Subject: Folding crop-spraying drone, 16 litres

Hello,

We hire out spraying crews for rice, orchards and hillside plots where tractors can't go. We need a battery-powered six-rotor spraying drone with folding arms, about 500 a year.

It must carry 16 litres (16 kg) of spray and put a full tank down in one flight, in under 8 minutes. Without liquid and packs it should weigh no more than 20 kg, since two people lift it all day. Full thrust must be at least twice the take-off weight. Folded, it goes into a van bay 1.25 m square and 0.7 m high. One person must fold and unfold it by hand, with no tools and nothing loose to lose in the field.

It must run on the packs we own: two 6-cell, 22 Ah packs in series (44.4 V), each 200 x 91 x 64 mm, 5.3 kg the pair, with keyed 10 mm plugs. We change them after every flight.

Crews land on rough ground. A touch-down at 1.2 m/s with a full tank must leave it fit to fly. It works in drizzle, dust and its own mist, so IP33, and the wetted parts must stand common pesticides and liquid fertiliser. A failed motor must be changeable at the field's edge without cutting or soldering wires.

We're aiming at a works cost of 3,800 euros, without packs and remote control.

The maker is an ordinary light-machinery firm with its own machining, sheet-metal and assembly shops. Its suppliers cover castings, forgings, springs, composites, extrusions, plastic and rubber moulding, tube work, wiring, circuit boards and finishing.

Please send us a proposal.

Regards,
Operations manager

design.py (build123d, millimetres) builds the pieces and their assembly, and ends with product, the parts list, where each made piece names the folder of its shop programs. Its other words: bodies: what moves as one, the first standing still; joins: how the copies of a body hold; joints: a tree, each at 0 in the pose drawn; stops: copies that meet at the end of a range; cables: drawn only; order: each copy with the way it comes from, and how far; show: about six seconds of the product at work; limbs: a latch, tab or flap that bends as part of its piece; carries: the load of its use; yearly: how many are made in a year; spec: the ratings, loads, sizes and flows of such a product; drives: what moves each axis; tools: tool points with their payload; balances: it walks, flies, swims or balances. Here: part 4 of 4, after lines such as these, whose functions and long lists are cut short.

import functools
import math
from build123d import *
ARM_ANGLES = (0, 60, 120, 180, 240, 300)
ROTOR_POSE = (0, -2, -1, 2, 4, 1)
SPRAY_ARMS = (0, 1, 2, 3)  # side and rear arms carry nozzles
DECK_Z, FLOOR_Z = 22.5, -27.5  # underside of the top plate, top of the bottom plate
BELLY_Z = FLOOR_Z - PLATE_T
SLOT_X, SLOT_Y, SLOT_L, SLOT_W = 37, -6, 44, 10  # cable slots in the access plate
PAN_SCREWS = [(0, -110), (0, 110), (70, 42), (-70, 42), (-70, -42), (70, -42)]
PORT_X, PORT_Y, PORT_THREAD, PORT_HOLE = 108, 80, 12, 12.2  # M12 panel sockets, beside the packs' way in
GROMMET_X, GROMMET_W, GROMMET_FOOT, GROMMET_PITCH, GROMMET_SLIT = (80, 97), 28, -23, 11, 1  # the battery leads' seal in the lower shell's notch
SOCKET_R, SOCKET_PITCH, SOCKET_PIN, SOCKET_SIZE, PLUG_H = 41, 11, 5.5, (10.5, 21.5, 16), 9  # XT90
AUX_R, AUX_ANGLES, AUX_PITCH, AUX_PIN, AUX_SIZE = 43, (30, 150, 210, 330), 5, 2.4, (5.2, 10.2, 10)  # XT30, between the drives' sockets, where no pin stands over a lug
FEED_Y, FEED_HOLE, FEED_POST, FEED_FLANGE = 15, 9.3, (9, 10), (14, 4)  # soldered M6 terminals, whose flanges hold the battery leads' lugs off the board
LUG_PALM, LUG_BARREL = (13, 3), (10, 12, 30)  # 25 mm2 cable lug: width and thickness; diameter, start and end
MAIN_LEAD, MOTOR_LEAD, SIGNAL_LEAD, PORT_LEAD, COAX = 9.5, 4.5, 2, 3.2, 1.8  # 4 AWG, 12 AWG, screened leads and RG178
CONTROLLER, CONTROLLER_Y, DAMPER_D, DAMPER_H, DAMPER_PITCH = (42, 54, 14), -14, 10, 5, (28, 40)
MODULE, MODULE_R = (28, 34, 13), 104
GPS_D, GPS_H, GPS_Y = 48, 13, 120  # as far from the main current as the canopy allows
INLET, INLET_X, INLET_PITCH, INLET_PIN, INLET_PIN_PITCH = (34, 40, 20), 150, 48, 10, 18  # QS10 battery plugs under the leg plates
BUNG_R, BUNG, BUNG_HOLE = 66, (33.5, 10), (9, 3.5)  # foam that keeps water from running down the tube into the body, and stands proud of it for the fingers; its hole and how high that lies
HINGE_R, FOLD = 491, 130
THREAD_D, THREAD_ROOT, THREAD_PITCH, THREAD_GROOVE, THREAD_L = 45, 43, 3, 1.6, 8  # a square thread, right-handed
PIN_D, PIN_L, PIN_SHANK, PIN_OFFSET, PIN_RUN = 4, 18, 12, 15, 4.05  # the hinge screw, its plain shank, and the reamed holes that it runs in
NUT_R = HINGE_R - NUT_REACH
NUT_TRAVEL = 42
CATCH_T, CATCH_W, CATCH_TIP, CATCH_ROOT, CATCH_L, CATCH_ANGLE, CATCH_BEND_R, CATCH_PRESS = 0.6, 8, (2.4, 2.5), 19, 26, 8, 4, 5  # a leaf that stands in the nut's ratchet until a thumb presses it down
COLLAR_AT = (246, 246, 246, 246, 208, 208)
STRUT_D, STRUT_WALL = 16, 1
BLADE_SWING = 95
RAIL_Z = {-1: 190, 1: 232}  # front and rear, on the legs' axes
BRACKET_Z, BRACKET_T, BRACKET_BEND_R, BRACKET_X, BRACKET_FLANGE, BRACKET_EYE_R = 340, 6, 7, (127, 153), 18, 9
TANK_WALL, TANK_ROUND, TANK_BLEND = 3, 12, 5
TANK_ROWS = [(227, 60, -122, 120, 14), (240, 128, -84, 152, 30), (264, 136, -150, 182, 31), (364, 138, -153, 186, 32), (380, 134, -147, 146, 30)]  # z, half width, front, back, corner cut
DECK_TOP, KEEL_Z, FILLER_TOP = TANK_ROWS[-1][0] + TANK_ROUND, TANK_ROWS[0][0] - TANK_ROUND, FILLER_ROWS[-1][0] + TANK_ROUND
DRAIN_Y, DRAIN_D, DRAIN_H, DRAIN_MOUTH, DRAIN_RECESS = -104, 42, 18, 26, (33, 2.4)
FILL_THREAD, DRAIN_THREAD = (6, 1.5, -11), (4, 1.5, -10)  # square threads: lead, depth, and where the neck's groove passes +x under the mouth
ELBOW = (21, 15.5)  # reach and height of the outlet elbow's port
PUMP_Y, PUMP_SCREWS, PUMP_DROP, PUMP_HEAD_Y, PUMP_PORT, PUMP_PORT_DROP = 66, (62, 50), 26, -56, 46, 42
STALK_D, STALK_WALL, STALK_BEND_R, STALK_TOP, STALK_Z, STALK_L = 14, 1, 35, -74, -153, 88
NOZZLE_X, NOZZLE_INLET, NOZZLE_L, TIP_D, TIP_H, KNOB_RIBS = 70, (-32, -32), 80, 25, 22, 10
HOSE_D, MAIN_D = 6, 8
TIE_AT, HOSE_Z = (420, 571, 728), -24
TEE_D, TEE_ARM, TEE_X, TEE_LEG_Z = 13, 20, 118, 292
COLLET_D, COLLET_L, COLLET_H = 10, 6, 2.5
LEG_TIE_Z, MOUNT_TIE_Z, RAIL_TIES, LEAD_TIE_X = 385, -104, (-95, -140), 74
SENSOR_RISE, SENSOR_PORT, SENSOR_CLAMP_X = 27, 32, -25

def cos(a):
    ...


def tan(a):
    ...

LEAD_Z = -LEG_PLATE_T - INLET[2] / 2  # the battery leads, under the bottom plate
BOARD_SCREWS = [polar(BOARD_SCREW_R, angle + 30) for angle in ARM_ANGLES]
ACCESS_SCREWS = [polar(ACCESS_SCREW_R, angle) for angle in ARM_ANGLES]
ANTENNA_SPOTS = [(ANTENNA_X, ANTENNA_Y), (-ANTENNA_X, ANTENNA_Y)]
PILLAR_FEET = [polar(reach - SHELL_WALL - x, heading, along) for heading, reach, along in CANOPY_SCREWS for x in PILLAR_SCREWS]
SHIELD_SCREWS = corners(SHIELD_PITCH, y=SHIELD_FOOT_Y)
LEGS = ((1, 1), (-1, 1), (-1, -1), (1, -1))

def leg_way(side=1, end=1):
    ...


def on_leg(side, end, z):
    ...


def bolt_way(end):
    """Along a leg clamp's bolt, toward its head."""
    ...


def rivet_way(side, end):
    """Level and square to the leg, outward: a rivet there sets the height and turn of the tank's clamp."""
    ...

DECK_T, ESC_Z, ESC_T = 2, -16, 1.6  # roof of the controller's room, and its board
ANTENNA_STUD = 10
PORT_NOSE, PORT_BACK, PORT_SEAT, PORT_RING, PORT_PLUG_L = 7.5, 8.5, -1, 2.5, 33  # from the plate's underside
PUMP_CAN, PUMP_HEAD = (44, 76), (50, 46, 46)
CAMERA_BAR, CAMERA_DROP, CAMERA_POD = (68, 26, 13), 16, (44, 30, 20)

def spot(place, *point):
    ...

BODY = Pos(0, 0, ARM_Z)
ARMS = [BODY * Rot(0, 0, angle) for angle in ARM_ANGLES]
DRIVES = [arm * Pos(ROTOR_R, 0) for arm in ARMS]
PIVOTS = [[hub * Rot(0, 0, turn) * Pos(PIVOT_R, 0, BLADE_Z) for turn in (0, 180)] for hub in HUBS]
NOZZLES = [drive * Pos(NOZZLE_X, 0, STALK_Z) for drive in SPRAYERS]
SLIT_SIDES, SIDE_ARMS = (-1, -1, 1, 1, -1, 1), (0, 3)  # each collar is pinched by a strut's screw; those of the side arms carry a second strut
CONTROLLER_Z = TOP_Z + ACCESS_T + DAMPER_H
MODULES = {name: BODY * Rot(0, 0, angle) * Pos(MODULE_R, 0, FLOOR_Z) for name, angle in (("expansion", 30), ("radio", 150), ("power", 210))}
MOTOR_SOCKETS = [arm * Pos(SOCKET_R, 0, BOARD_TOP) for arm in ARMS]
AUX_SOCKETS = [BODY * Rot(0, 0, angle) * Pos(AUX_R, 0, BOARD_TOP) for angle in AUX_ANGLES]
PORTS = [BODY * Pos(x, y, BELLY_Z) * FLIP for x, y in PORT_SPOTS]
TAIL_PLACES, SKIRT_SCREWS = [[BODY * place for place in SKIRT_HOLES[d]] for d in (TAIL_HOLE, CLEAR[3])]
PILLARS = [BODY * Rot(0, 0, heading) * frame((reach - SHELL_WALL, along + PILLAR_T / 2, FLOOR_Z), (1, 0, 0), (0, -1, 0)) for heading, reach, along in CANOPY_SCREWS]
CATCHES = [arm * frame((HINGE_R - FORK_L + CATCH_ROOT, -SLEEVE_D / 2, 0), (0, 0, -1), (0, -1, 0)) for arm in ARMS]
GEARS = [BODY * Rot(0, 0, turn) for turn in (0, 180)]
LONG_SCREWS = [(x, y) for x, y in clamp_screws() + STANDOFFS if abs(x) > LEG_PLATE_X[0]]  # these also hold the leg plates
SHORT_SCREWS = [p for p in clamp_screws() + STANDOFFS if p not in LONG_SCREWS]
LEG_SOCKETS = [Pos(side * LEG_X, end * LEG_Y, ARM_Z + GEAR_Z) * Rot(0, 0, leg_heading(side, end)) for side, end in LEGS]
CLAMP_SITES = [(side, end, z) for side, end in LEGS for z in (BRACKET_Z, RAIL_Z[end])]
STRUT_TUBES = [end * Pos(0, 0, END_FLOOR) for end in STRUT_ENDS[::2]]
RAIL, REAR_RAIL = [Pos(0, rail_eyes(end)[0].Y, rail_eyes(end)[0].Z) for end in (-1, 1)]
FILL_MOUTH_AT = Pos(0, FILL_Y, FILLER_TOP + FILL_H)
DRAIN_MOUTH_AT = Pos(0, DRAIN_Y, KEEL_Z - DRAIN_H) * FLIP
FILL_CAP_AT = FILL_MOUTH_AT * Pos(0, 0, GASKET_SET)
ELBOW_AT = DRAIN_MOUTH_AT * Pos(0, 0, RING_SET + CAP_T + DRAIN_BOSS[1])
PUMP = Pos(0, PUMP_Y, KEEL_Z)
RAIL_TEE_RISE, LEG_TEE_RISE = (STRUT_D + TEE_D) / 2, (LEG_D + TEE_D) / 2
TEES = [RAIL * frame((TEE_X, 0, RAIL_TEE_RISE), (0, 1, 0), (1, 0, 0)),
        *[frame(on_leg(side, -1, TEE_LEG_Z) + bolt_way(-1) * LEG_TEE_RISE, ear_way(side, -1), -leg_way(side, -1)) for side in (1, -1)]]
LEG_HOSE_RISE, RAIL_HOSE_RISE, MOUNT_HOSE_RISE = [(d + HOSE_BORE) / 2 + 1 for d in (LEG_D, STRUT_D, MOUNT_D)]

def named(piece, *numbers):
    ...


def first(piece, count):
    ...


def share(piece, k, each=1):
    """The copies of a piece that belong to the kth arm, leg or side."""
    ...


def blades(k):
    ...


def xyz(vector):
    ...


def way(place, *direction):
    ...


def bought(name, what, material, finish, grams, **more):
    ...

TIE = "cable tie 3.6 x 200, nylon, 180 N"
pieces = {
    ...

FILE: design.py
    **bought("Battery strap", "hook-and-loop battery strap 20 x 700", "fabric", "black fabric", 12, flexible=True),
    **{k: v for name in ("Arm tie", "Stalk tie", "Leg tie", "Rail tie", "Rail tee tie", "Leg tee tie") for k, v in bought(name, TIE, "PA66", "black plastic", 1, flexible=True).items()},
}

DRIVE_FIXED = {"Drive housing": 1, "Drive cover": 1, "Speed controller": 1, "Stator": 1, "Winding": 1, "Bearing outer ring": 2}
DRIVE_TURNING = {"Rotor bell": 1, "Magnet ring": 1, "Shaft circlip": 1, "Bearing inner ring": 2}
SPRAY_SET = {"Stalk mount": 1, "Mount spacer": 2, "Mount washer": 2, "Mount screw": 2, "Stalk": 1, "Stalk plug": 1, "Nozzle body": 1, "Nozzle cap": 1, "Nozzle screw": 1, "Stalk tie": 1}
PIVOT_STACK = ("Blade bush", "Blade spring", "Blade shim", "Blade washer")
NUT_OPEN = 360 * NUT_TRAVEL / THREAD_PITCH  # the nut leaves its thread after three and a half turns, and is slid the rest of the way
CAP_OPEN = 900  # the fill cap is free after two and a half turns
ROTOR_SPEED, PUMP_SPEED = 3900 * 6, 3500 * 6  # degrees a second


def shares(counts, k):
    return [copy for piece, each in counts.items() for copy in share(piece, k, each)]


def stowed(k):
    """Both blades swung in over the outer arm."""
    return {f"blade {k + 1}a": 90 - ROTOR_POSE[k], f"blade {k + 1}b": -90 - ROTOR_POSE[k]}


bodies, joints, limbs, stops, joins, drives = {"frame": ["Bottom plate-1"]}, [], [], [], [], []
for k, arm in enumerate(ARMS):
    n = k + 1
    bodies[f"outer arm {n}"] = shares({"Outer tube": 1, "Hinge tongue": 1, "Hinge washer": 2, "Tongue rivet": 2, "Socket screw": 4, "Drive screw": 1, "Cover screw": 3, **DRIVE_FIXED}, k)
    bodies[f"lock nut {n}"] = [f"Lock nut-{n}", f"Wave spring-{n}"]
    bodies[f"rotor {n}"] = shares({**DRIVE_TURNING, "Hub": 1, "Hub plate": 1, "Hub screw": 4, "Pivot screw": 2, **dict.fromkeys(PIVOT_STACK, 2)}, k)
    joints += [
        {"name": f"fold {n}", "type": "hinge", "on": "frame", "moves": f"outer arm {n}", "at": xyz(spot(arm, HINGE_R, PIN_OFFSET)), "axis": [0, 0, 1], "range": [0, FOLD],
         "after": {f"catch {n}": CATCH_PRESS, f"lock {n}": NUT_OPEN, **stowed(k)}, "holds_by": [f"Hinge washer-{2 * k + 1}", f"Hinge fork-{n}"]},  # squeezed by the hinge screw and its spring
        {"name": f"lock {n}", "type": "screw", "on": f"outer arm {n}", "moves": f"lock nut {n}", "at": xyz(spot(arm, NUT_R, 0)), "axis": way(arm, 1, 0, 0), "pitch": THREAD_PITCH,
         "range": [0, NUT_OPEN], "comes_out": True, "after": {f"catch {n}": CATCH_PRESS}, "holds_by": [f"Nut catch-{n}", f"Lock nut-{n}"]},
        {"name": f"rotor {n}", "type": "hinge", "on": f"outer arm {n}", "moves": f"rotor {n}", "at": xyz(DRIVES[k].position), "axis": [0, 0, 1]}]
    limbs.append({"name": f"catch {n}", "of": f"Nut catch-{n}", "box": [[-CATCH_W, 0, -1], [CATCH_W, 2 * CATCH_L, CATCH_W]],
                  "at": xyz(spot(CATCHES[k], 0, 0, CATCH_T / 2)), "axis": way(CATCHES[k], -1, 0, 0), "range": [0, CATCH_PRESS]})
    stops += [{"joint": f"fold {n}", "at": at, "between": [f"Hinge tongue-{n}", f"Hinge fork-{n}"]} for at in (0, FOLD)]
    drives.append({"joint": f"rotor {n}", "by": [f"Stator-{n}", f"Magnet ring-{n}"], "rated": 3.3, "peak": 6, "speed": ROTOR_SPEED})
    for j, (letter, blade) in enumerate(zip("ab", blades(k))):
        name = f"blade {n}{letter}"
        bodies[name] = [blade]
        joints.append({"name": name, "type": "hinge", "on": f"rotor {n}", "moves": name, "at": xyz(PIVOTS[k][j].position), "axis": [0, 0, 1], "range": [-BLADE_SWING, BLADE_SWING],
                       "holds_by": [f"Blade shim-{2 * k + j + 1}", blade]})  # pressed by the blade spring
        stops += [{"joint": name, "at": at, "between": [blade, f"Hub-{n}"]} for at in (-BLADE_SWING, BLADE_SWING)]
    joins += [[f"Inner tube-{n}", f"Hinge fork-{n}", "glue"], [f"Outer tube-{n}", f"Hinge tongue-{n}", "glue"], [f"Tube bung-{n}", f"Inner tube-{n}", "press"],
              [f"Arm seal-{n}", f"Inner tube-{n}", "press"], [f"Strut collar-{n}", f"Inner tube-{n}", "clamp"], [f"Drive housing-{n}", f"Outer tube-{n}", "clamp"],
              [f"Motor socket-{n}", "Power board-1", "solder"], [f"Motor plug-{n}", f"Motor socket-{n}", "press"],
              [f"Stator-{n}", f"Drive housing-{n}", "press"], [f"Winding-{n}", f"Stator-{n}", "glue"], [f"Magnet ring-{n}", f"Rotor bell-{n}", "glue"],
              *[[ring, f"Drive housing-{n}", "press"] for ring in share("Bearing outer ring", k, 2)], *[[ring, f"Rotor bell-{n}", "press"] for ring in share("Bearing inner ring", k, 2)],
              [f"Wave spring-{n}", f"Lock nut-{n}", "press"], [f"Upper clamp-{n}", f"Inner tube-{n}", "clamp"], *[[washer, f"Hinge tongue-{n}", "glue"] for washer in share("Hinge washer", k, 2)],
              *[[rivet, f"Nut catch-{n}", "stake"] for rivet in share("Catch rivet", k, 2)]]
    if k in SPRAY_ARMS:
        inner_tie, *outer_ties = share("Arm tie", k, 3)
        bodies[f"outer arm {n}"] += shares(SPRAY_SET, k) + outer_ties
        joins += [[f"Stalk-{n}", f"Stalk mount-{n}", "press"], [f"Stalk plug-{n}", f"Stalk-{n}", "press"], [f"Nozzle body-{n}", f"Stalk-{n}", "clamp"],
                  [f"Stalk tie-{n}", f"Stalk mount-{n}", "tie"], [inner_tie, f"Inner tube-{n}", "tie"], *[[tie, f"Outer tube-{n}", "tie"] for tie in outer_ties]]
bodies["fill cap"] = ["Fill cap-1", "Fill gasket-1", "Breather valve-1"]
joints.append({"name": "fill cap", "type": "screw", "on": "frame", "moves": "fill cap", "at": xyz(FILL_CAP_AT.position), "axis": [0, 0, 1], "pitch": FILL_THREAD[0], "range": [0, CAP_OPEN], "comes_out": True})
bodies["pump rotor"] = ["Pump rotor-1"]
joints.append({"name": "pump", "type": "hinge", "on": "frame", "moves": "pump rotor", "at": xyz(spot(PUMP, 0, 0, -PUMP_DROP)), "axis": [0, 1, 0]})
drives.append({"joint": "pump", "by": ["Pump body-1", "Pump rotor-1"], "rated": 0.12, "peak": 0.3, "speed": PUMP_SPEED})

STRUT_NAMES = first("Front strut", 2) + first("Rear strut", 2) + ["Front rail-1", "Rear rail-1"]
PRESS_NUTS = first("Press-in nut", len(BOARD_SCREWS + PAN_SCREWS + ACCESS_SCREWS + SHIELD_SCREWS))
FLOOR_NUTS, DECK_NUTS = PRESS_NUTS[:len(BOARD_SCREWS + PAN_SCREWS)], PRESS_NUTS[len(BOARD_SCREWS + PAN_SCREWS):]
TEE_UNITS = [["Rail tee-1", "Main collar-1", *first("Branch collar", 2)], *[[f"Leg tee-{k + 1}", *share("Tee collar", k, 3)] for k in range(2)]]
SKID_OF = {1: "Skid-1", -1: "Skid-2"}
for k, (side, end) in enumerate(LEGS):
    joins += [[f"Foot-{k + 1}", f"Leg-{k + 1}", "press"], [f"Foot-{k + 1}", SKID_OF[side], "press"], [f"Leg tie-{k + 1}", f"Leg-{k + 1}", "tie"],
              *[[clamp, f"Leg-{k + 1}", "clamp"] for clamp in share("Leg clamp", k, 2)]]
joins += [[end, tube, "glue"] for k, tube in enumerate(STRUT_NAMES) for end in share("Strut end", k, 2)]  # both eyes lie on a flat jig while the glue sets
joins += [[sleeve, end, "press"] for sleeve, end in zip(first("Eye sleeve", 12), first("Strut end", 12))]
joins += [[insert, "Tank-1", "press"] for insert in first("Large insert", 4) + first("Small insert", 10)]
joins += [[nut, "Bottom plate-1", "press"] for nut in FLOOR_NUTS] + [[nut, "Top plate-1", "press"] for nut in DECK_NUTS]
joins += [[socket, "Power board-1", "solder"] for socket in first("Spare socket", 4) + first("Feed terminal", 2)]
# Dampers, modules, satellite receiver and both gaskets of the body stick by adhesive tape
joins += [[damper, piece, "glue"] for damper in first("Damper", 4) for piece in ("Access plate-1", "Flight controller-1")]
joins += [[piece, "Bottom plate-1", "glue"] for piece in ("Expansion unit-1", "Radio receiver-1", "Power module-1", "Canopy gasket-1", "Shell gasket-1")]
joins += [[collar, tee, "press"] for tee, *collars in TEE_UNITS + [["Outlet elbow-1", "Elbow collar-1"]] for collar in collars]  # release collars are captive, and slide 1 mm
joins += [[grommet, "Lower shell-1", "glue"] for grommet in first("Grommet", 2)]  # bedded in silicone sealant
joins += [["Fill gasket-1", "Fill cap-1", "press"], ["Strainer-1", "Filler neck-1", "rests"], ["Outlet filter-1", "Outlet neck-1", "press"]]
joins += [["Breather valve-1", "Fill cap-1", "snap"], ["Filler neck-1", "Tank-1", "weld"], ["Outlet neck-1", "Tank-1", "weld"]]  # the necks are spin-welded
joins += [["Battery strap-1", loop, "tie"] for loop in first("Strap loop", 2)]  # threaded through, and closed by hook and loop
joins += [[tie, "Front rail-1", "tie"] for tie in first("Rail tie", 2) + ["Rail tee tie-1"]] + [[tie, "Rear rail-1", "tie"] for tie in named("Rail tie", 3, 4)]
joins += [[plug, socket, "press"] for plug, socket in zip(("Module plug-1", "Socket cap-1", "Module plug-2", "Socket cap-2"), first("Spare socket", 4))]
joins += [["Satellite receiver-1", "Shield-1", "glue"], ["Camera-1", "Front rail-1", "clamp"], ["Flow sensor-1", "Front rail-1", "clamp"], *[[cap, "Front rail-1", "clamp"] for cap in first("Clamp cap", 2)],
          ["Rail tee tie-1", "Rail tee-1", "tie"], ["Leg tee tie-1", "Leg tee-1", "tie"], ["Leg tee tie-1", "Leg-4", "tie"], ["Leg tee tie-2", "Leg tee-2", "tie"], ["Leg tee tie-2", "Leg-3", "tie"]]

ABOVE, BELOW = (0, 0, 1), (0, 0, -1)


def put(copies, coming=None, travel=30):
    return {"put": [copies] if isinstance(copies, str) else copies, **({"from": xyz(coming), "travel": travel} if coming else {})}


def group(name, steps, coming, travel):
    return [{"group": name, "steps": steps}, put("@" + name, coming, travel)]


def tied(copies):
    return [{"put": [copy], "in_place": "tied"} for copy in copies]


def screwed(step, lead, place):
    return {**step, "lead": lead, "at": xyz(place.position)}


def arm_steps(k):
    n, out, across = k + 1, Vector(way(ARMS[k], 1, 0, 0)), Vector(way(ARMS[k], 0, 1, 0))
    washers = [put(washer, coming) for washer, coming in zip(share("Hinge washer", k, 2), (ABOVE, BELOW))]
    return group(f"arm {n}", [
        put(f"Hinge fork-{n}"), *group(f"tongue {n}", [put(f"Hinge tongue-{n}"), *washers], out, 30), put(f"Hinge spring-{n}", ABOVE), put(f"Hinge pin-{n}", ABOVE, 40),
        {"group": f"nut {n}", "steps": [put(f"Lock nut-{n}"), put(f"Wave spring-{n}", -out, 45)]}, screwed(put(f"@nut {n}", out, 110), THREAD_PITCH, ARMS[k] * Pos(NUT_R, 0)),
        put(f"Outer tube-{n}", out, 70), *[put(rivet, across * side) for rivet, side in zip(share("Tongue rivet", k, 2), (1, -1))],
        put(f"Inner tube-{n}", -out, 70), put(f"Fork rivet-{n}", across), put(f"Nut catch-{n}", -across), put(share("Catch rivet", k, 2), -across),
        put(f"Strut collar-{n}", -out, 220), put(f"Collar screw-{n}", across * -SLIT_SIDES[k]), put(f"Arm seal-{n}", -out, 130)], ABOVE, 80)


def strut_steps(k, coming):
    along = Vector(way(STRUT_TUBES[k], 0, 0, 1))
    ends = [put(end, along * s, 40) for end, s in zip(share("Strut end", k, 2), (-1, 1))]
    return group(f"strut {k + 1}", [put(STRUT_NAMES[k]), *ends, put(share("Eye sleeve", k, 2), coming)], coming, 60)


def gear_steps(g, side):
    ours = [k for k, leg in enumerate(LEGS) if leg[0] == side]
    steps = [put(SKID_OF[side]), *[put(f"Foot-{k + 1}", (0, LEGS[k][1], 0), 110) for k in ours]]
    for k in ours:
        down, across = leg_way(*LEGS[k]), Vector(way(LEG_SOCKETS[k], 0, 1, 0))
        steps += group(f"leg {k + 1}", [put(f"Leg-{k + 1}"), *[put(clamp, down, 400) for clamp in share("Leg clamp", k, 2)], put(f"Clamp rivet-{k + 1}", rivet_way(*LEGS[k]))], -down, 60)
        steps += [put(f"Leg socket-{k + 1}", ABOVE, 40), put(f"Leg bolt-{k + 1}", across, 40), put(f"Leg nut-{k + 1}", -across, 15)]
    steps += [put(f"Leg plate-{g + 1}", ABOVE), put([screw for k in ours for screw in share("Leg socket screw", k, 2)], ABOVE)]
    return group(f"gear {g + 1}", steps, BELOW, 60)


def bolted(number):
    end = CLAMP_SITES[number - 1][1]
    return [put(f"Clamp bolt-{number}", bolt_way(end), 45), put(f"Clamp washer-{number}", -bolt_way(end), 15), put(f"Clamp nut-{number}", -bolt_way(end), 15)]


def drive_steps(k):
    """A drive comes with its leads and plugs, which a cord draws through the straight arm; the slit bung then goes over them through the top plate's window. A change is the reverse."""
    n, out = k + 1, way(ARMS[k], 1, 0, 0)
    steps = [put(shares({**DRIVE_FIXED, **DRIVE_TURNING}, k), out, 50), put(f"Drive screw-{n}", ABOVE), put(share("Socket screw", k, 4), ABOVE), put(share("Cover screw", k, 3), BELOW),
             {"put": [f"Tube bung-{n}"], "path": [way(ARMS[k], -BUNG_R / 2, 0, 0), [0, 0, 2 * DECK_Z]]}]
    if k in SPRAY_ARMS:
        steps += [put(f"Stalk mount-{n}", BELOW), *[put(share(piece, k, 2), BELOW, 14) for piece in ("Mount spacer", "Mount washer", "Mount screw")], put(f"Stalk-{n}", BELOW, 50),
                  put([f"Nozzle body-{n}", f"Nozzle cap-{n}"], out, 70), put(f"Nozzle screw-{n}", way(ARMS[k], 0, -1, 0)), put(f"Stalk plug-{n}", out)]
    return steps


def propeller_steps(k):
    """The blades come as a pair matched by weight, and the whole propeller is balanced on a mandrel before it goes on its motor."""
    *under, over = [put(share(piece, k, 2), ABOVE) for piece in PIVOT_STACK]
    return group(f"propeller {k + 1}", [put(f"Hub-{k + 1}"), *under, put(blades(k), ABOVE), over, put(f"Hub plate-{k + 1}", ABOVE),
                                        put(share("Pivot screw", k, 2), ABOVE)], ABOVE, 30) + [put(share("Hub screw", k, 4), ABOVE)]


# The battery plugs, their three leads and the two lugs are made up on the bench as one harness. It is screwed on, and the lower shell closes over it.
order = [
    put("Bottom plate-1"), put(FLOOR_NUTS + first("Lower clamp", 6) + first("Standoff", 6) + first("Canopy pillar", len(PILLARS)) + ["Port-1", "Camera port-1"], ABOVE),
    put(first("Bottom screw", len(SHORT_SCREWS)) + first("Pillar screw", len(PILLAR_FEET)) + first("Port nut", 2) + ["Shell gasket-1"], BELOW),
    *group("board", [put("Power board-1"), put(first("Motor socket", 6) + first("Spare socket", 4), ABOVE), put(first("Feed terminal", 2), BELOW), put(first("Board spacer", 6), ABOVE)], BELOW, 40),
    put(first("Board screw", 6), BELOW), *gear_steps(0, 1), *gear_steps(1, -1), put(first("Gear screw", len(LONG_SCREWS)), BELOW),
    put(first("Battery plug", 2) + first("Cable lug", 2), BELOW), put(first("Plug screw", 4) + first("Lug screw", 2), BELOW),
    *group("lower shell", [put("Lower shell-1"), put(first("Grommet", 2), ABOVE)], BELOW, 40), put(first("Shell screw", 6), BELOW),
    put(first("Antenna", 2), BELOW), put(["Canopy gasket-1", "Expansion unit-1", "Radio receiver-1", "Power module-1", *first("Antenna nut", 2)], ABOVE, 70),
    *[step for k in range(6) for step in arm_steps(k)],
    put(first("Upper clamp", 6), ABOVE), *group("top plate", [put("Top plate-1"), put(DECK_NUTS, BELOW)], ABOVE, 30),
    put(first("Standoff screw", 6) + first("Retaining screw", 6) + first("Clamp screw", 24), ABOVE, 40),
    *[step for k in range(4) for step in strut_steps(k, BELOW)], put(first("Strut screw", 6) + first("Short strut screw", 2), BELOW),
    *group("tank", [
        put("Tank-1"), put("Filler neck-1", ABOVE), put("Outlet neck-1", BELOW),
        put(first("Large insert", 4) + named("Small insert", 1, 2, 3, 4, 9, 10), BELOW, 180), put(named("Small insert", 5, 6, 7, 8), ABOVE),
        put(first("Right-hand bracket", 2) + first("Left-hand bracket", 2), BELOW, 180), put(first("Tank screw", 4), BELOW, 180),
        put("Outlet filter-1", BELOW, 60), {"group": "outlet cap", "steps": [put("Outlet cap-1"), put("Outlet gasket-1", ABOVE)]},
        screwed(put("@outlet cap", BELOW), DRAIN_THREAD[0], DRAIN_MOUTH_AT), put(["Outlet elbow-1", "Elbow collar-1"], BELOW),
        put(["Pump body-1", "Pump rotor-1"], BELOW), put(first("Pump washer", 4), BELOW, 60), put(first("Pump screw", 4), BELOW, 60), put(first("Strap loop", 2), ABOVE), put(first("Loop screw", 4), ABOVE),
        {"put": ["Battery strap-1"], "in_place": "threaded"}, put("Strainer-1", ABOVE, 70),
        {"group": "fill cap", "steps": [put("Fill cap-1"), put("Fill gasket-1", BELOW), put("Breather valve-1", ABOVE)]}, screwed(put("@fill cap", ABOVE), FILL_THREAD[0], FILL_CAP_AT)], BELOW, 450),
    *[step for number in (1, 3, 5, 7) for step in bolted(number)],
    *strut_steps(4, bolt_way(-1)), *strut_steps(5, bolt_way(1)), *[step for number in (2, 4, 6, 8) for step in bolted(number)],
    {"put": ["Camera-1"], "path": [[0, 12, 0], [0, 0, -40]]}, {"put": ["Flow sensor-1"], "path": [[0, 36, 0], [0, 0, -110]]},
    put(first("Clamp cap", 2), (0, -1, 0)), put(first("Rail screw", 4), (0, -1, 0)),
    *[put(unit, coming, 20) for unit, coming in zip(TEE_UNITS, ((0, -1, 0), bolt_way(-1), bolt_way(-1)))],
    *[step for k in range(6) for step in drive_steps(k)],
    *tied(["Rail tee tie-1"] + first("Leg tee tie", 2) + first("Rail tie", 4) + first("Leg tie", 4) + first("Arm tie", 12) + first("Stalk tie", 4)),
    put(first("Motor plug", 6) + first("Module plug", 2) + first("Socket cap", 2), ABOVE, 70), put(["Port plug-1", "Camera plug-1"], BELOW, 20),
    put("Access plate-1", ABOVE), put(first("Access screw", 6), ABOVE), put(first("Damper", 4), ABOVE), put("Flight controller-1", ABOVE),
    put(first("Shield spacer", 4), ABOVE), put("Shield-1", ABOVE), put(first("Shield screw", 4), ABOVE), put("Satellite receiver-1", ABOVE),
    *group("canopy", [put("Canopy-1"), put(["Status lamp-1", "USB port-1"], way(TAIL_PLACES[0], 0, 0, 1)), put(first("Panel nut", 2), way(TAIL_PLACES[0], 0, 0, -1), 14)], ABOVE, 110),
    *[put(f"Canopy screw-{k + 1}", way(place, 0, 0, 1)) for k, place in enumerate(SKIRT_SCREWS)],
    *[step for k in range(6) for step in propeller_steps(k)],
]

# Electrics
#   44.4 V rail: two 6-cell 22 Ah packs in series, which are strapped on the tank for flight and are not fitted here. Two keyed anti-spark plugs, 4 AWG silicone
#     leads and two M6 terminals feed the power board. All bear 200 A, and 400 A for 30 s: hovering at full load takes 110 A, climbing 150 A, and the six drives'
#     peak torque 380 A for seconds. Pulling either plug cuts every drive; in flight the pilot disarms by radio. This rail has no fuse, whose blowing would drop
#     the aircraft: each speed controller is set to 63 A and reports its current and temperature, and the flight controller limits their sum and lands on low voltage.
#     Every lead lies against its return. That leaves about 4 uT across the compass in hover, which the flight controller takes off by the reported current.
#   Rotors 1 to 6: each has its own sensorless 80 A controller in the drive's foot, fed by a 12 AWG pair from a 90 A socket of the power board and commanded
#     by a lead from the flight controller. They have no brake or encoder. A braided sleeve guards the three leads through the hinge.
#   Pump, 44.4 V 1.4 A, and flow sensor, 5 V: from the expansion unit, which a 30 A socket feeds through a 3 A fuse, by the right-hand port.
#     Its pins: 1 the pump's 44.4 V, 2 the pump's command, 3 the common return, 4 the sensor's pulses, 5 the sensor's 5 V.
#   5 V flight rail, 3 A: from the fused power module, on a second 30 A socket, to the flight controller. This feeds the satellite receiver, the status lamp, the USB
#     port, the expansion unit's logic and the radio receiver, each by a current-limited output. Two coaxial leads join the radio to its antennas under the body.
#   5 V camera rail, 3 A: the power module's second output, by way of the radio's video socket and the left-hand port. A short on it leaves the flight rail up.

BEND = 4  # usual bend radius, in diameters
RED_LEAD, BLACK_LEAD, HOSE = "#c01818 rubber", "black rubber", "#e9e7e0 plastic"
SLACK_R, SLACK_WAVE, SLACK_END = range(130, 411, 40), 19, 14.5  # the leads snake in the inner tube, which stores 60 mm; the fold draws 34 from there
BRAID_D, BRAID_REACH = 11.5, 46


def on(body, place, *points):
    return [(body, spot(place, *point)) for point in points]


def lead(d, finish, way_points, radius=0):
    """A cable or hose along straight runs between (body, point), with every corner rounded."""
    places = [point for body, point in way_points]
    runs = [b - a for a, b in zip(places, places[1:])]
    through = [(way_points[0][0], places[0], runs[0])]
    for k, (body, corner) in enumerate(way_points[1:-1]):
        before, after = runs[k].normalized(), runs[k + 1].normalized()
        turn = before.get_angle(after)
        room = min(runs[k].length / (2 if k else 1), runs[k + 1].length / (2 if k + 2 < len(runs) else 1))
        reach = min((radius or BEND * d) * tan(turn / 2), room)
        if turn < 12:
            through.append((body, corner, before + after))
        else:
            crown = corner + (after - before).normalized() * reach * tan(turn / 4)
            through += [(body, corner - before * reach, before), *[(body, crown, before + after)] * (turn > 60), (body, corner + after * reach, after)]
    through.append((way_points[-1][0], places[-1], runs[-1]))
    through = [spot for spot, following in zip(through, through[1:]) if (following[1] - spot[1]).length > 1.5] + through[-1:]
    return {"d": d, "finish": finish, "through": [[body, xyz(point), xyz(heading.normalized())] for body, point, heading in through]}


def along_arm(k, bung, z, y=0):
    """Through the bung at (y, z), along the arm and through the hinge to the speed controller's terminals."""
    snake = [(r, (SLACK_WAVE if 0 < i < len(SLACK_R) - 1 else SLACK_END) * (-1) ** i, z) for i, r in enumerate(SLACK_R)]
    drop = (-210, -170) if y else (-150, -80)
    return (on("frame", ARMS[k], (BUNG_R + 3, *bung), (BUNG_R + BUNG[1] + 8, *bung), *snake, (HINGE_R - BRAID_REACH - 10, 0, z), (HINGE_R - 34, 0, z))
            + on(f"outer arm {k + 1}", ARMS[k], (HINGE_R + 34, 0, z)) + on(f"outer arm {k + 1}", DRIVES[k], (drop[0], 0, z), (drop[1], y, ESC_Z / 2), (-30, y, ESC_Z / 2)))


def to_controller(side, y, z):
    """Under the top plate, up through a slot of the access plate, and into the flight controller's side."""
    port_z = CONTROLLER_Z + CONTROLLER[2] / 2
    return on("frame", BODY, (side * SLOT_X, y, z), (side * SLOT_X, y, port_z), (side * CONTROLLER[0] / 2, y, port_z))


PLUG_TOP, MODULE_IN = SOCKET_SIZE[2] + PLUG_H, -MODULE[0] / 2
POLES = ((1, RED_LEAD), (-1, BLACK_LEAD))
MAIN_RUN = [(GROMMET_X[0] - 8, GROMMET_PITCH / 2), (GROMMET_X[1] + 6, GROMMET_PITCH / 2), (INLET_X - INLET[0] / 2 - 8, INLET_PIN_PITCH / 2), (INLET_X - INLET[0] / 2, INLET_PIN_PITCH / 2)]

cables = [lead(MAIN_LEAD, finish, on("frame", gear * Pos(0, 0, BELLY_Z + LEAD_Z), (LUG_BARREL[2], FEED_Y), (LUG_BARREL[2] + 8, FEED_Y), *MAIN_RUN)) for gear, (pole, finish) in zip(GEARS, POLES)]
cables.append(lead(MAIN_LEAD, BLACK_LEAD, on("frame", BODY * Pos(0, 0, BELLY_Z + LEAD_Z), *[(x, -y) for x, y in MAIN_RUN[::-1]], *[(-x, y) for x, y in MAIN_RUN])))

for k, slot_y in enumerate((-6, 11, 11, -6, -23, -23)):
    for pole, finish in POLES:
        y, apart = pole * SOCKET_PITCH / 2, pole * (MOTOR_LEAD + 0.1) / 2
        start = on("frame", MOTOR_SOCKETS[k], (0, y, PLUG_TOP)) + on("frame", ARMS[k], (SOCKET_R, y, BUNG_HOLE[1]))
        cables.append(lead(MOTOR_LEAD, finish, start + along_arm(k, (apart, BUNG_HOLE[1]), -apart, y)))
    start = to_controller(1 if cos(ARM_ANGLES[k]) > 0 else -1, slot_y, 12)[::-1] + on("frame", ARMS[k], (BUNG_R - 16, 0, 12))
    cables.append(lead(SIGNAL_LEAD, BLACK_LEAD, start + along_arm(k, (0, BUNG_HOLE[1] + 3), MOTOR_LEAD + SIGNAL_LEAD / 2 + 0.1), BEND * MOTOR_LEAD))
    cables.append(lead(BRAID_D, "black fabric", on("frame", ARMS[k], (HINGE_R - BRAID_REACH, 0, 1), (HINGE_R - 34, 0, 1)) + on(f"outer arm {k + 1}", ARMS[k], (HINGE_R + 34, 0, 1), (HINGE_R + BRAID_REACH, 0, 1))))

for socket, module in zip(AUX_SOCKETS[::2], ("expansion", "power")):
    for pole, finish in POLES:
        y, top = pole * AUX_PITCH / 2, AUX_SIZE[2] + PLUG_H
        cables.append(lead(SIGNAL_LEAD, finish, on("frame", socket, (0, y, top), (0, y, top + 9), (12, y, top + 9)) + on("frame", MODULES[module], (-34, y, 5), (MODULE_IN, y, 5))))
for module, side, slot_y in (("expansion", 1, 2), ("radio", -1, 2), ("power", -1, -14)):
    cables.append(lead(SIGNAL_LEAD, BLACK_LEAD, on("frame", MODULES[module], (MODULE_IN, 0, 10), (-32, 0, 10), (-36, 0, 17 - FLOOR_Z)) + to_controller(side, slot_y, 17)))
controller_back = (CONTROLLER_Y + CONTROLLER[1] / 2, CONTROLLER_Z + CONTROLLER[2] / 2)
cables.append(lead(PORT_LEAD, BLACK_LEAD, on("frame", BODY, (0, GPS_Y - GPS_D / 2, controller_back[1]), (0, *controller_back))))
cables.append(lead(PORT_LEAD, BLACK_LEAD, on("frame", MODULES["power"], (MODULE_IN, -10, 7), (-40, -10, 7)) + on("frame", MODULES["radio"], (-40, 10, 7), (MODULE_IN, 10, 7))))

for side, module, port, fitting in zip((1, -1), ("expansion", "radio"), PORTS, TAIL_PLACES):
    cables.append(lead(PORT_LEAD, BLACK_LEAD, on("frame", MODULES[module], (6, 0, MODULE[2]), (6, 0, -FLOOR_Z)) + on("frame", port, (0, 0, BELLY_Z), (0, 0, -PORT_BACK))))
    cables.append(lead(PORT_LEAD, BLACK_LEAD, on("frame", fitting, (0, 0, -12), (0, 0, -40))
                       + on("frame", BODY, (side * 36, 136, controller_back[1]), (side * 36, 56, controller_back[1]), (side * 12, 30, controller_back[1]), (side * 12, *controller_back))))

COAX_Z, COAX_Y = DECK_Z - 2, 128  # over the rear arms
for (x, y), across, over in zip(ANTENNA_SPOTS, (-6, -12), ([(-100, COAX_Y - 14, COAX_Z), (-80, COAX_Y, COAX_Z), (80, COAX_Y, COAX_Z)], [])):
    z = COAX_Z if over else 12
    cables.append(lead(COAX, BLACK_LEAD, on("frame", MODULES["radio"], (-6, across, MODULE[2]), (-6, across, z - FLOOR_Z)) + on("frame", BODY, *over, (x, y, z), (x, y, BELLY_Z + ANTENNA_STUD)), 10))


def behind_tank(side, shift):
    """From a port's plug down the tank's rear corner, clear of the packs' way in, and through a tie under the rear rail."""
    back, x = TANK_ROWS[-2][3] + TANK_ROUND + PORT_LEAD, side * PORT_X + shift
    return (on("frame", BODY, (x, PORT_Y, BELLY_Z - PORT_PLUG_L)) + on("frame", Location(), (x, PORT_Y, DECK_TOP + 38), (x, back, DECK_TOP - 4), (x, back, RAIL_Z[1] + 24))
            + on("frame", REAR_RAIL * Pos(0, shift, -RAIL_HOSE_RISE), (x, STRUT_D, 0), (side * (LEAD_TIE_X + 12), 0, 0), (side * (LEAD_TIE_X - 22), 0, 0)))


cables += [
    lead(PORT_LEAD, BLACK_LEAD, behind_tank(1, PORT_LEAD / 2) + on("frame", PUMP, (11, 90, -PUMP_DROP), (11, PUMP_HEAD_Y + PUMP_HEAD[1] / 2 + PUMP_CAN[1], -PUMP_DROP))),
    lead(PORT_LEAD, BLACK_LEAD, behind_tank(1, -PORT_LEAD / 2) + on("frame", Location(), (46, 140, KEEL_Z - 5), (46, DRAIN_Y - 20, KEEL_Z - 5)) + on("frame", RAIL, (0, 42, SENSOR_RISE - 5), (0, 19, SENSOR_RISE - 5))),
    lead(PORT_LEAD, BLACK_LEAD, behind_tank(-1, 0) + on("frame", Location(), (-46, 140, KEEL_Z - 5), (-46, DRAIN_Y, KEEL_Z - 5))
         + on("frame", RAIL, *[(-24, y, -CAMERA_DROP - CAMERA_BAR[2] / 2) for y in (40, CAMERA_BAR[1] / 2)])),
]

# Spray lines, polyurethane: tank, pump, flow sensor, a tee on the front rail, a tee on each front leg, and four nozzles.

TEE_MOUTH, HOSE_BEND = TEE_ARM + COLLET_H, 30


def beside_leg(side, end, z, rise):
    return ("frame", on_leg(side, end, z) + bolt_way(end) * rise)


def to_nozzle(k, side, end):
    """Up a leg past its clamp, out under an arm with a loop at the hinge, and down the stalk."""
    outer, stalk_x, inlet_z = f"outer arm {k + 1}", -MOUNT_HOSE_RISE, STALK_Z + NOZZLE_INLET[1]
    return ([beside_leg(side, end, BRACKET_Z + 8, LEG_TEE_RISE + 0.5), beside_leg(side, end, LEG_TIE_Z - 8, LEG_HOSE_RISE), beside_leg(side, end, LEG_TIE_Z + 24, LEG_HOSE_RISE)]
            + on("frame", ARMS[k], (COLLAR_AT[0] - 10, 0, -42), (COLLAR_AT[0] + 70, 0, HOSE_Z), (TIE_AT[0] + 10, 0, HOSE_Z))
            + on("frame", ARMS[k], (HINGE_R - 20, PIN_OFFSET / 2, -42)) + on(outer, ARMS[k], (HINGE_R + 30, PIN_OFFSET / 2, -42), (TIE_AT[1] - 9, 0, HOSE_Z), (TIE_AT[2] + 14, 0, HOSE_Z))
            + on(outer, DRIVES[k], (stalk_x, 0, STALK_TOP), (stalk_x, 0, inlet_z), (NOZZLE_X + NOZZLE_INLET[0], 0, inlet_z)))


def pump_port(side, *reach):
    return on("frame", PUMP, *[(side * x, PUMP_HEAD_Y, -PUMP_PORT_DROP) for x in reach])


def into_leg_tee(tee):
    return on("frame", tee, (0, 0, -TEE_MOUTH - 55), (0, 0, -TEE_MOUTH))


cables += [
    lead(MAIN_D, HOSE, on("frame", ELBOW_AT, (ELBOW[0] + COLLET_H, 0, ELBOW[1]), (82, 0, ELBOW[1])) + pump_port(1, 82, PUMP_PORT)),
    lead(MAIN_D, HOSE, pump_port(-1, PUMP_PORT, 82) + on("frame", RAIL, (-82, 0, SENSOR_RISE), (-SENSOR_PORT, 0, SENSOR_RISE))),
    lead(MAIN_D, HOSE, on("frame", RAIL, (SENSOR_PORT, 0, SENSOR_RISE), (SENSOR_PORT + 14, 0, SENSOR_RISE)) + on("frame", TEES[0], (0, 0, -TEE_MOUTH - 14), (0, 0, -TEE_MOUTH))),
    lead(HOSE_D, HOSE, on("frame", TEES[0], (0, 0, TEE_MOUTH), (0, 0, TEE_MOUTH + 10)) + into_leg_tee(TEES[1]), HOSE_BEND),
    lead(HOSE_D, HOSE, on("frame", TEES[0], (TEE_MOUTH, 0, 0), (TEE_MOUTH + 30, 0, 0))
         + on("frame", RAIL, (-20, 40, 0), (RAIL_TIES[0] + 14, 0, RAIL_HOSE_RISE), (RAIL_TIES[1] - 10, 0, RAIL_HOSE_RISE)) + into_leg_tee(TEES[2]), HOSE_BEND),
]
for side, tee, side_arm, rear_arm in ((1, TEES[1], 0, 1), (-1, TEES[2], 3, 2)):
    cables += [lead(HOSE_D, HOSE, on("frame", tee, (0, 0, TEE_MOUTH)) + to_nozzle(side_arm, side, -1)),
               lead(HOSE_D, HOSE, on("frame", tee, (TEE_MOUTH, 0, 0), (TEE_MOUTH + 24, 0, 0)) + on("frame", Location(), (side * 165, 195, 265))
                    + [beside_leg(side, 1, BRACKET_Z - 22, LEG_TEE_RISE + 0.5)] + to_nozzle(rear_arm, side, 1))]

TANK_HEAD = 0.03  # bar: the tank is vented, and bears only its liquid's head
EVERY = range(1, 7)
BLADES_IN = {name: angle for k in range(6) for name, angle in stowed(k).items()}

product = {
    "name": "Six-rotor folding crop sprayer, 16 litres",
    "yearly": 500,
    "pieces": pieces,
    "bodies": bodies,
    "joins": joins,
    "joints": joints,
    "limbs": limbs,
    "stops": stops,
    "drives": drives,
    "tools": [{"on": "Tank-1", "at": [0, 0, (DECK_TOP + KEEL_Z) / 2], "payload_kg": 16}],
    "balances": True,
    "cables": cables,
    "order": order,
    "carries": [{"on": ["Tank-1"], "newtons": 210}],  # the weight of 16 litres and two packs
    "show": [
        {"move": {"pump": 3600, **{f"rotor {n}": 1800 if n % 2 else -1800 for n in EVERY}}, "seconds": 3, "steady": True},
        {"move": {**BLADES_IN, **{f"catch {n}": CATCH_PRESS for n in EVERY}}, "seconds": 0.7},
        {"move": {f"lock {n}": NUT_OPEN for n in EVERY}, "seconds": 0.6},
        {"move": {f"fold {n}": FOLD for n in EVERY}, "seconds": 1.2},
        {"move": {f"fold {n}": 0 for n in EVERY}, "seconds": 1.2},
        {"move": {f"lock {n}": 0 for n in EVERY}, "seconds": 0.6},
        {"move": {**dict.fromkeys(BLADES_IN, 0), **{f"catch {n}": 0 for n in EVERY}}, "seconds": 0.7},
    ],
    # The mass is an estimate, dry and without the flight packs; 16 kg of liquid and 5.3 kg of packs bring it to about 36 kg at take-off.
    "spec": {"grams": 14900, "volts": 44.4, "watts": 4500, "ip": 33,
             "loads": [{"in": "Tank-1", "bar": TANK_HEAD}],
             "flows": [{"of": "water", "bar": TANK_HEAD, "in": xyz(spot(FILL_MOUTH_AT, 0, 0, -10)), "out": xyz(spot(ELBOW_AT, ELBOW[0] - 1, 0, ELBOW[1])), "bore": 5},
                       {"of": "water", "bar": 3, "in": xyz(spot(PUMP, PUMP_PORT - 1, PUMP_HEAD_Y, -PUMP_PORT_DROP)), "out": xyz(spot(PUMP, 1 - PUMP_PORT, PUMP_HEAD_Y, -PUMP_PORT_DROP)), "bore": 5},
                       {"of": "water", "bar": 3, "in": xyz(spot(NOZZLES[0], NOZZLE_INLET[0] + 1, 0, NOZZLE_INLET[1])), "out": xyz(spot(NOZZLES[0], 0, 0, 1 - NOZZLE_L - TIP_H)), "bore": 1}]},
}
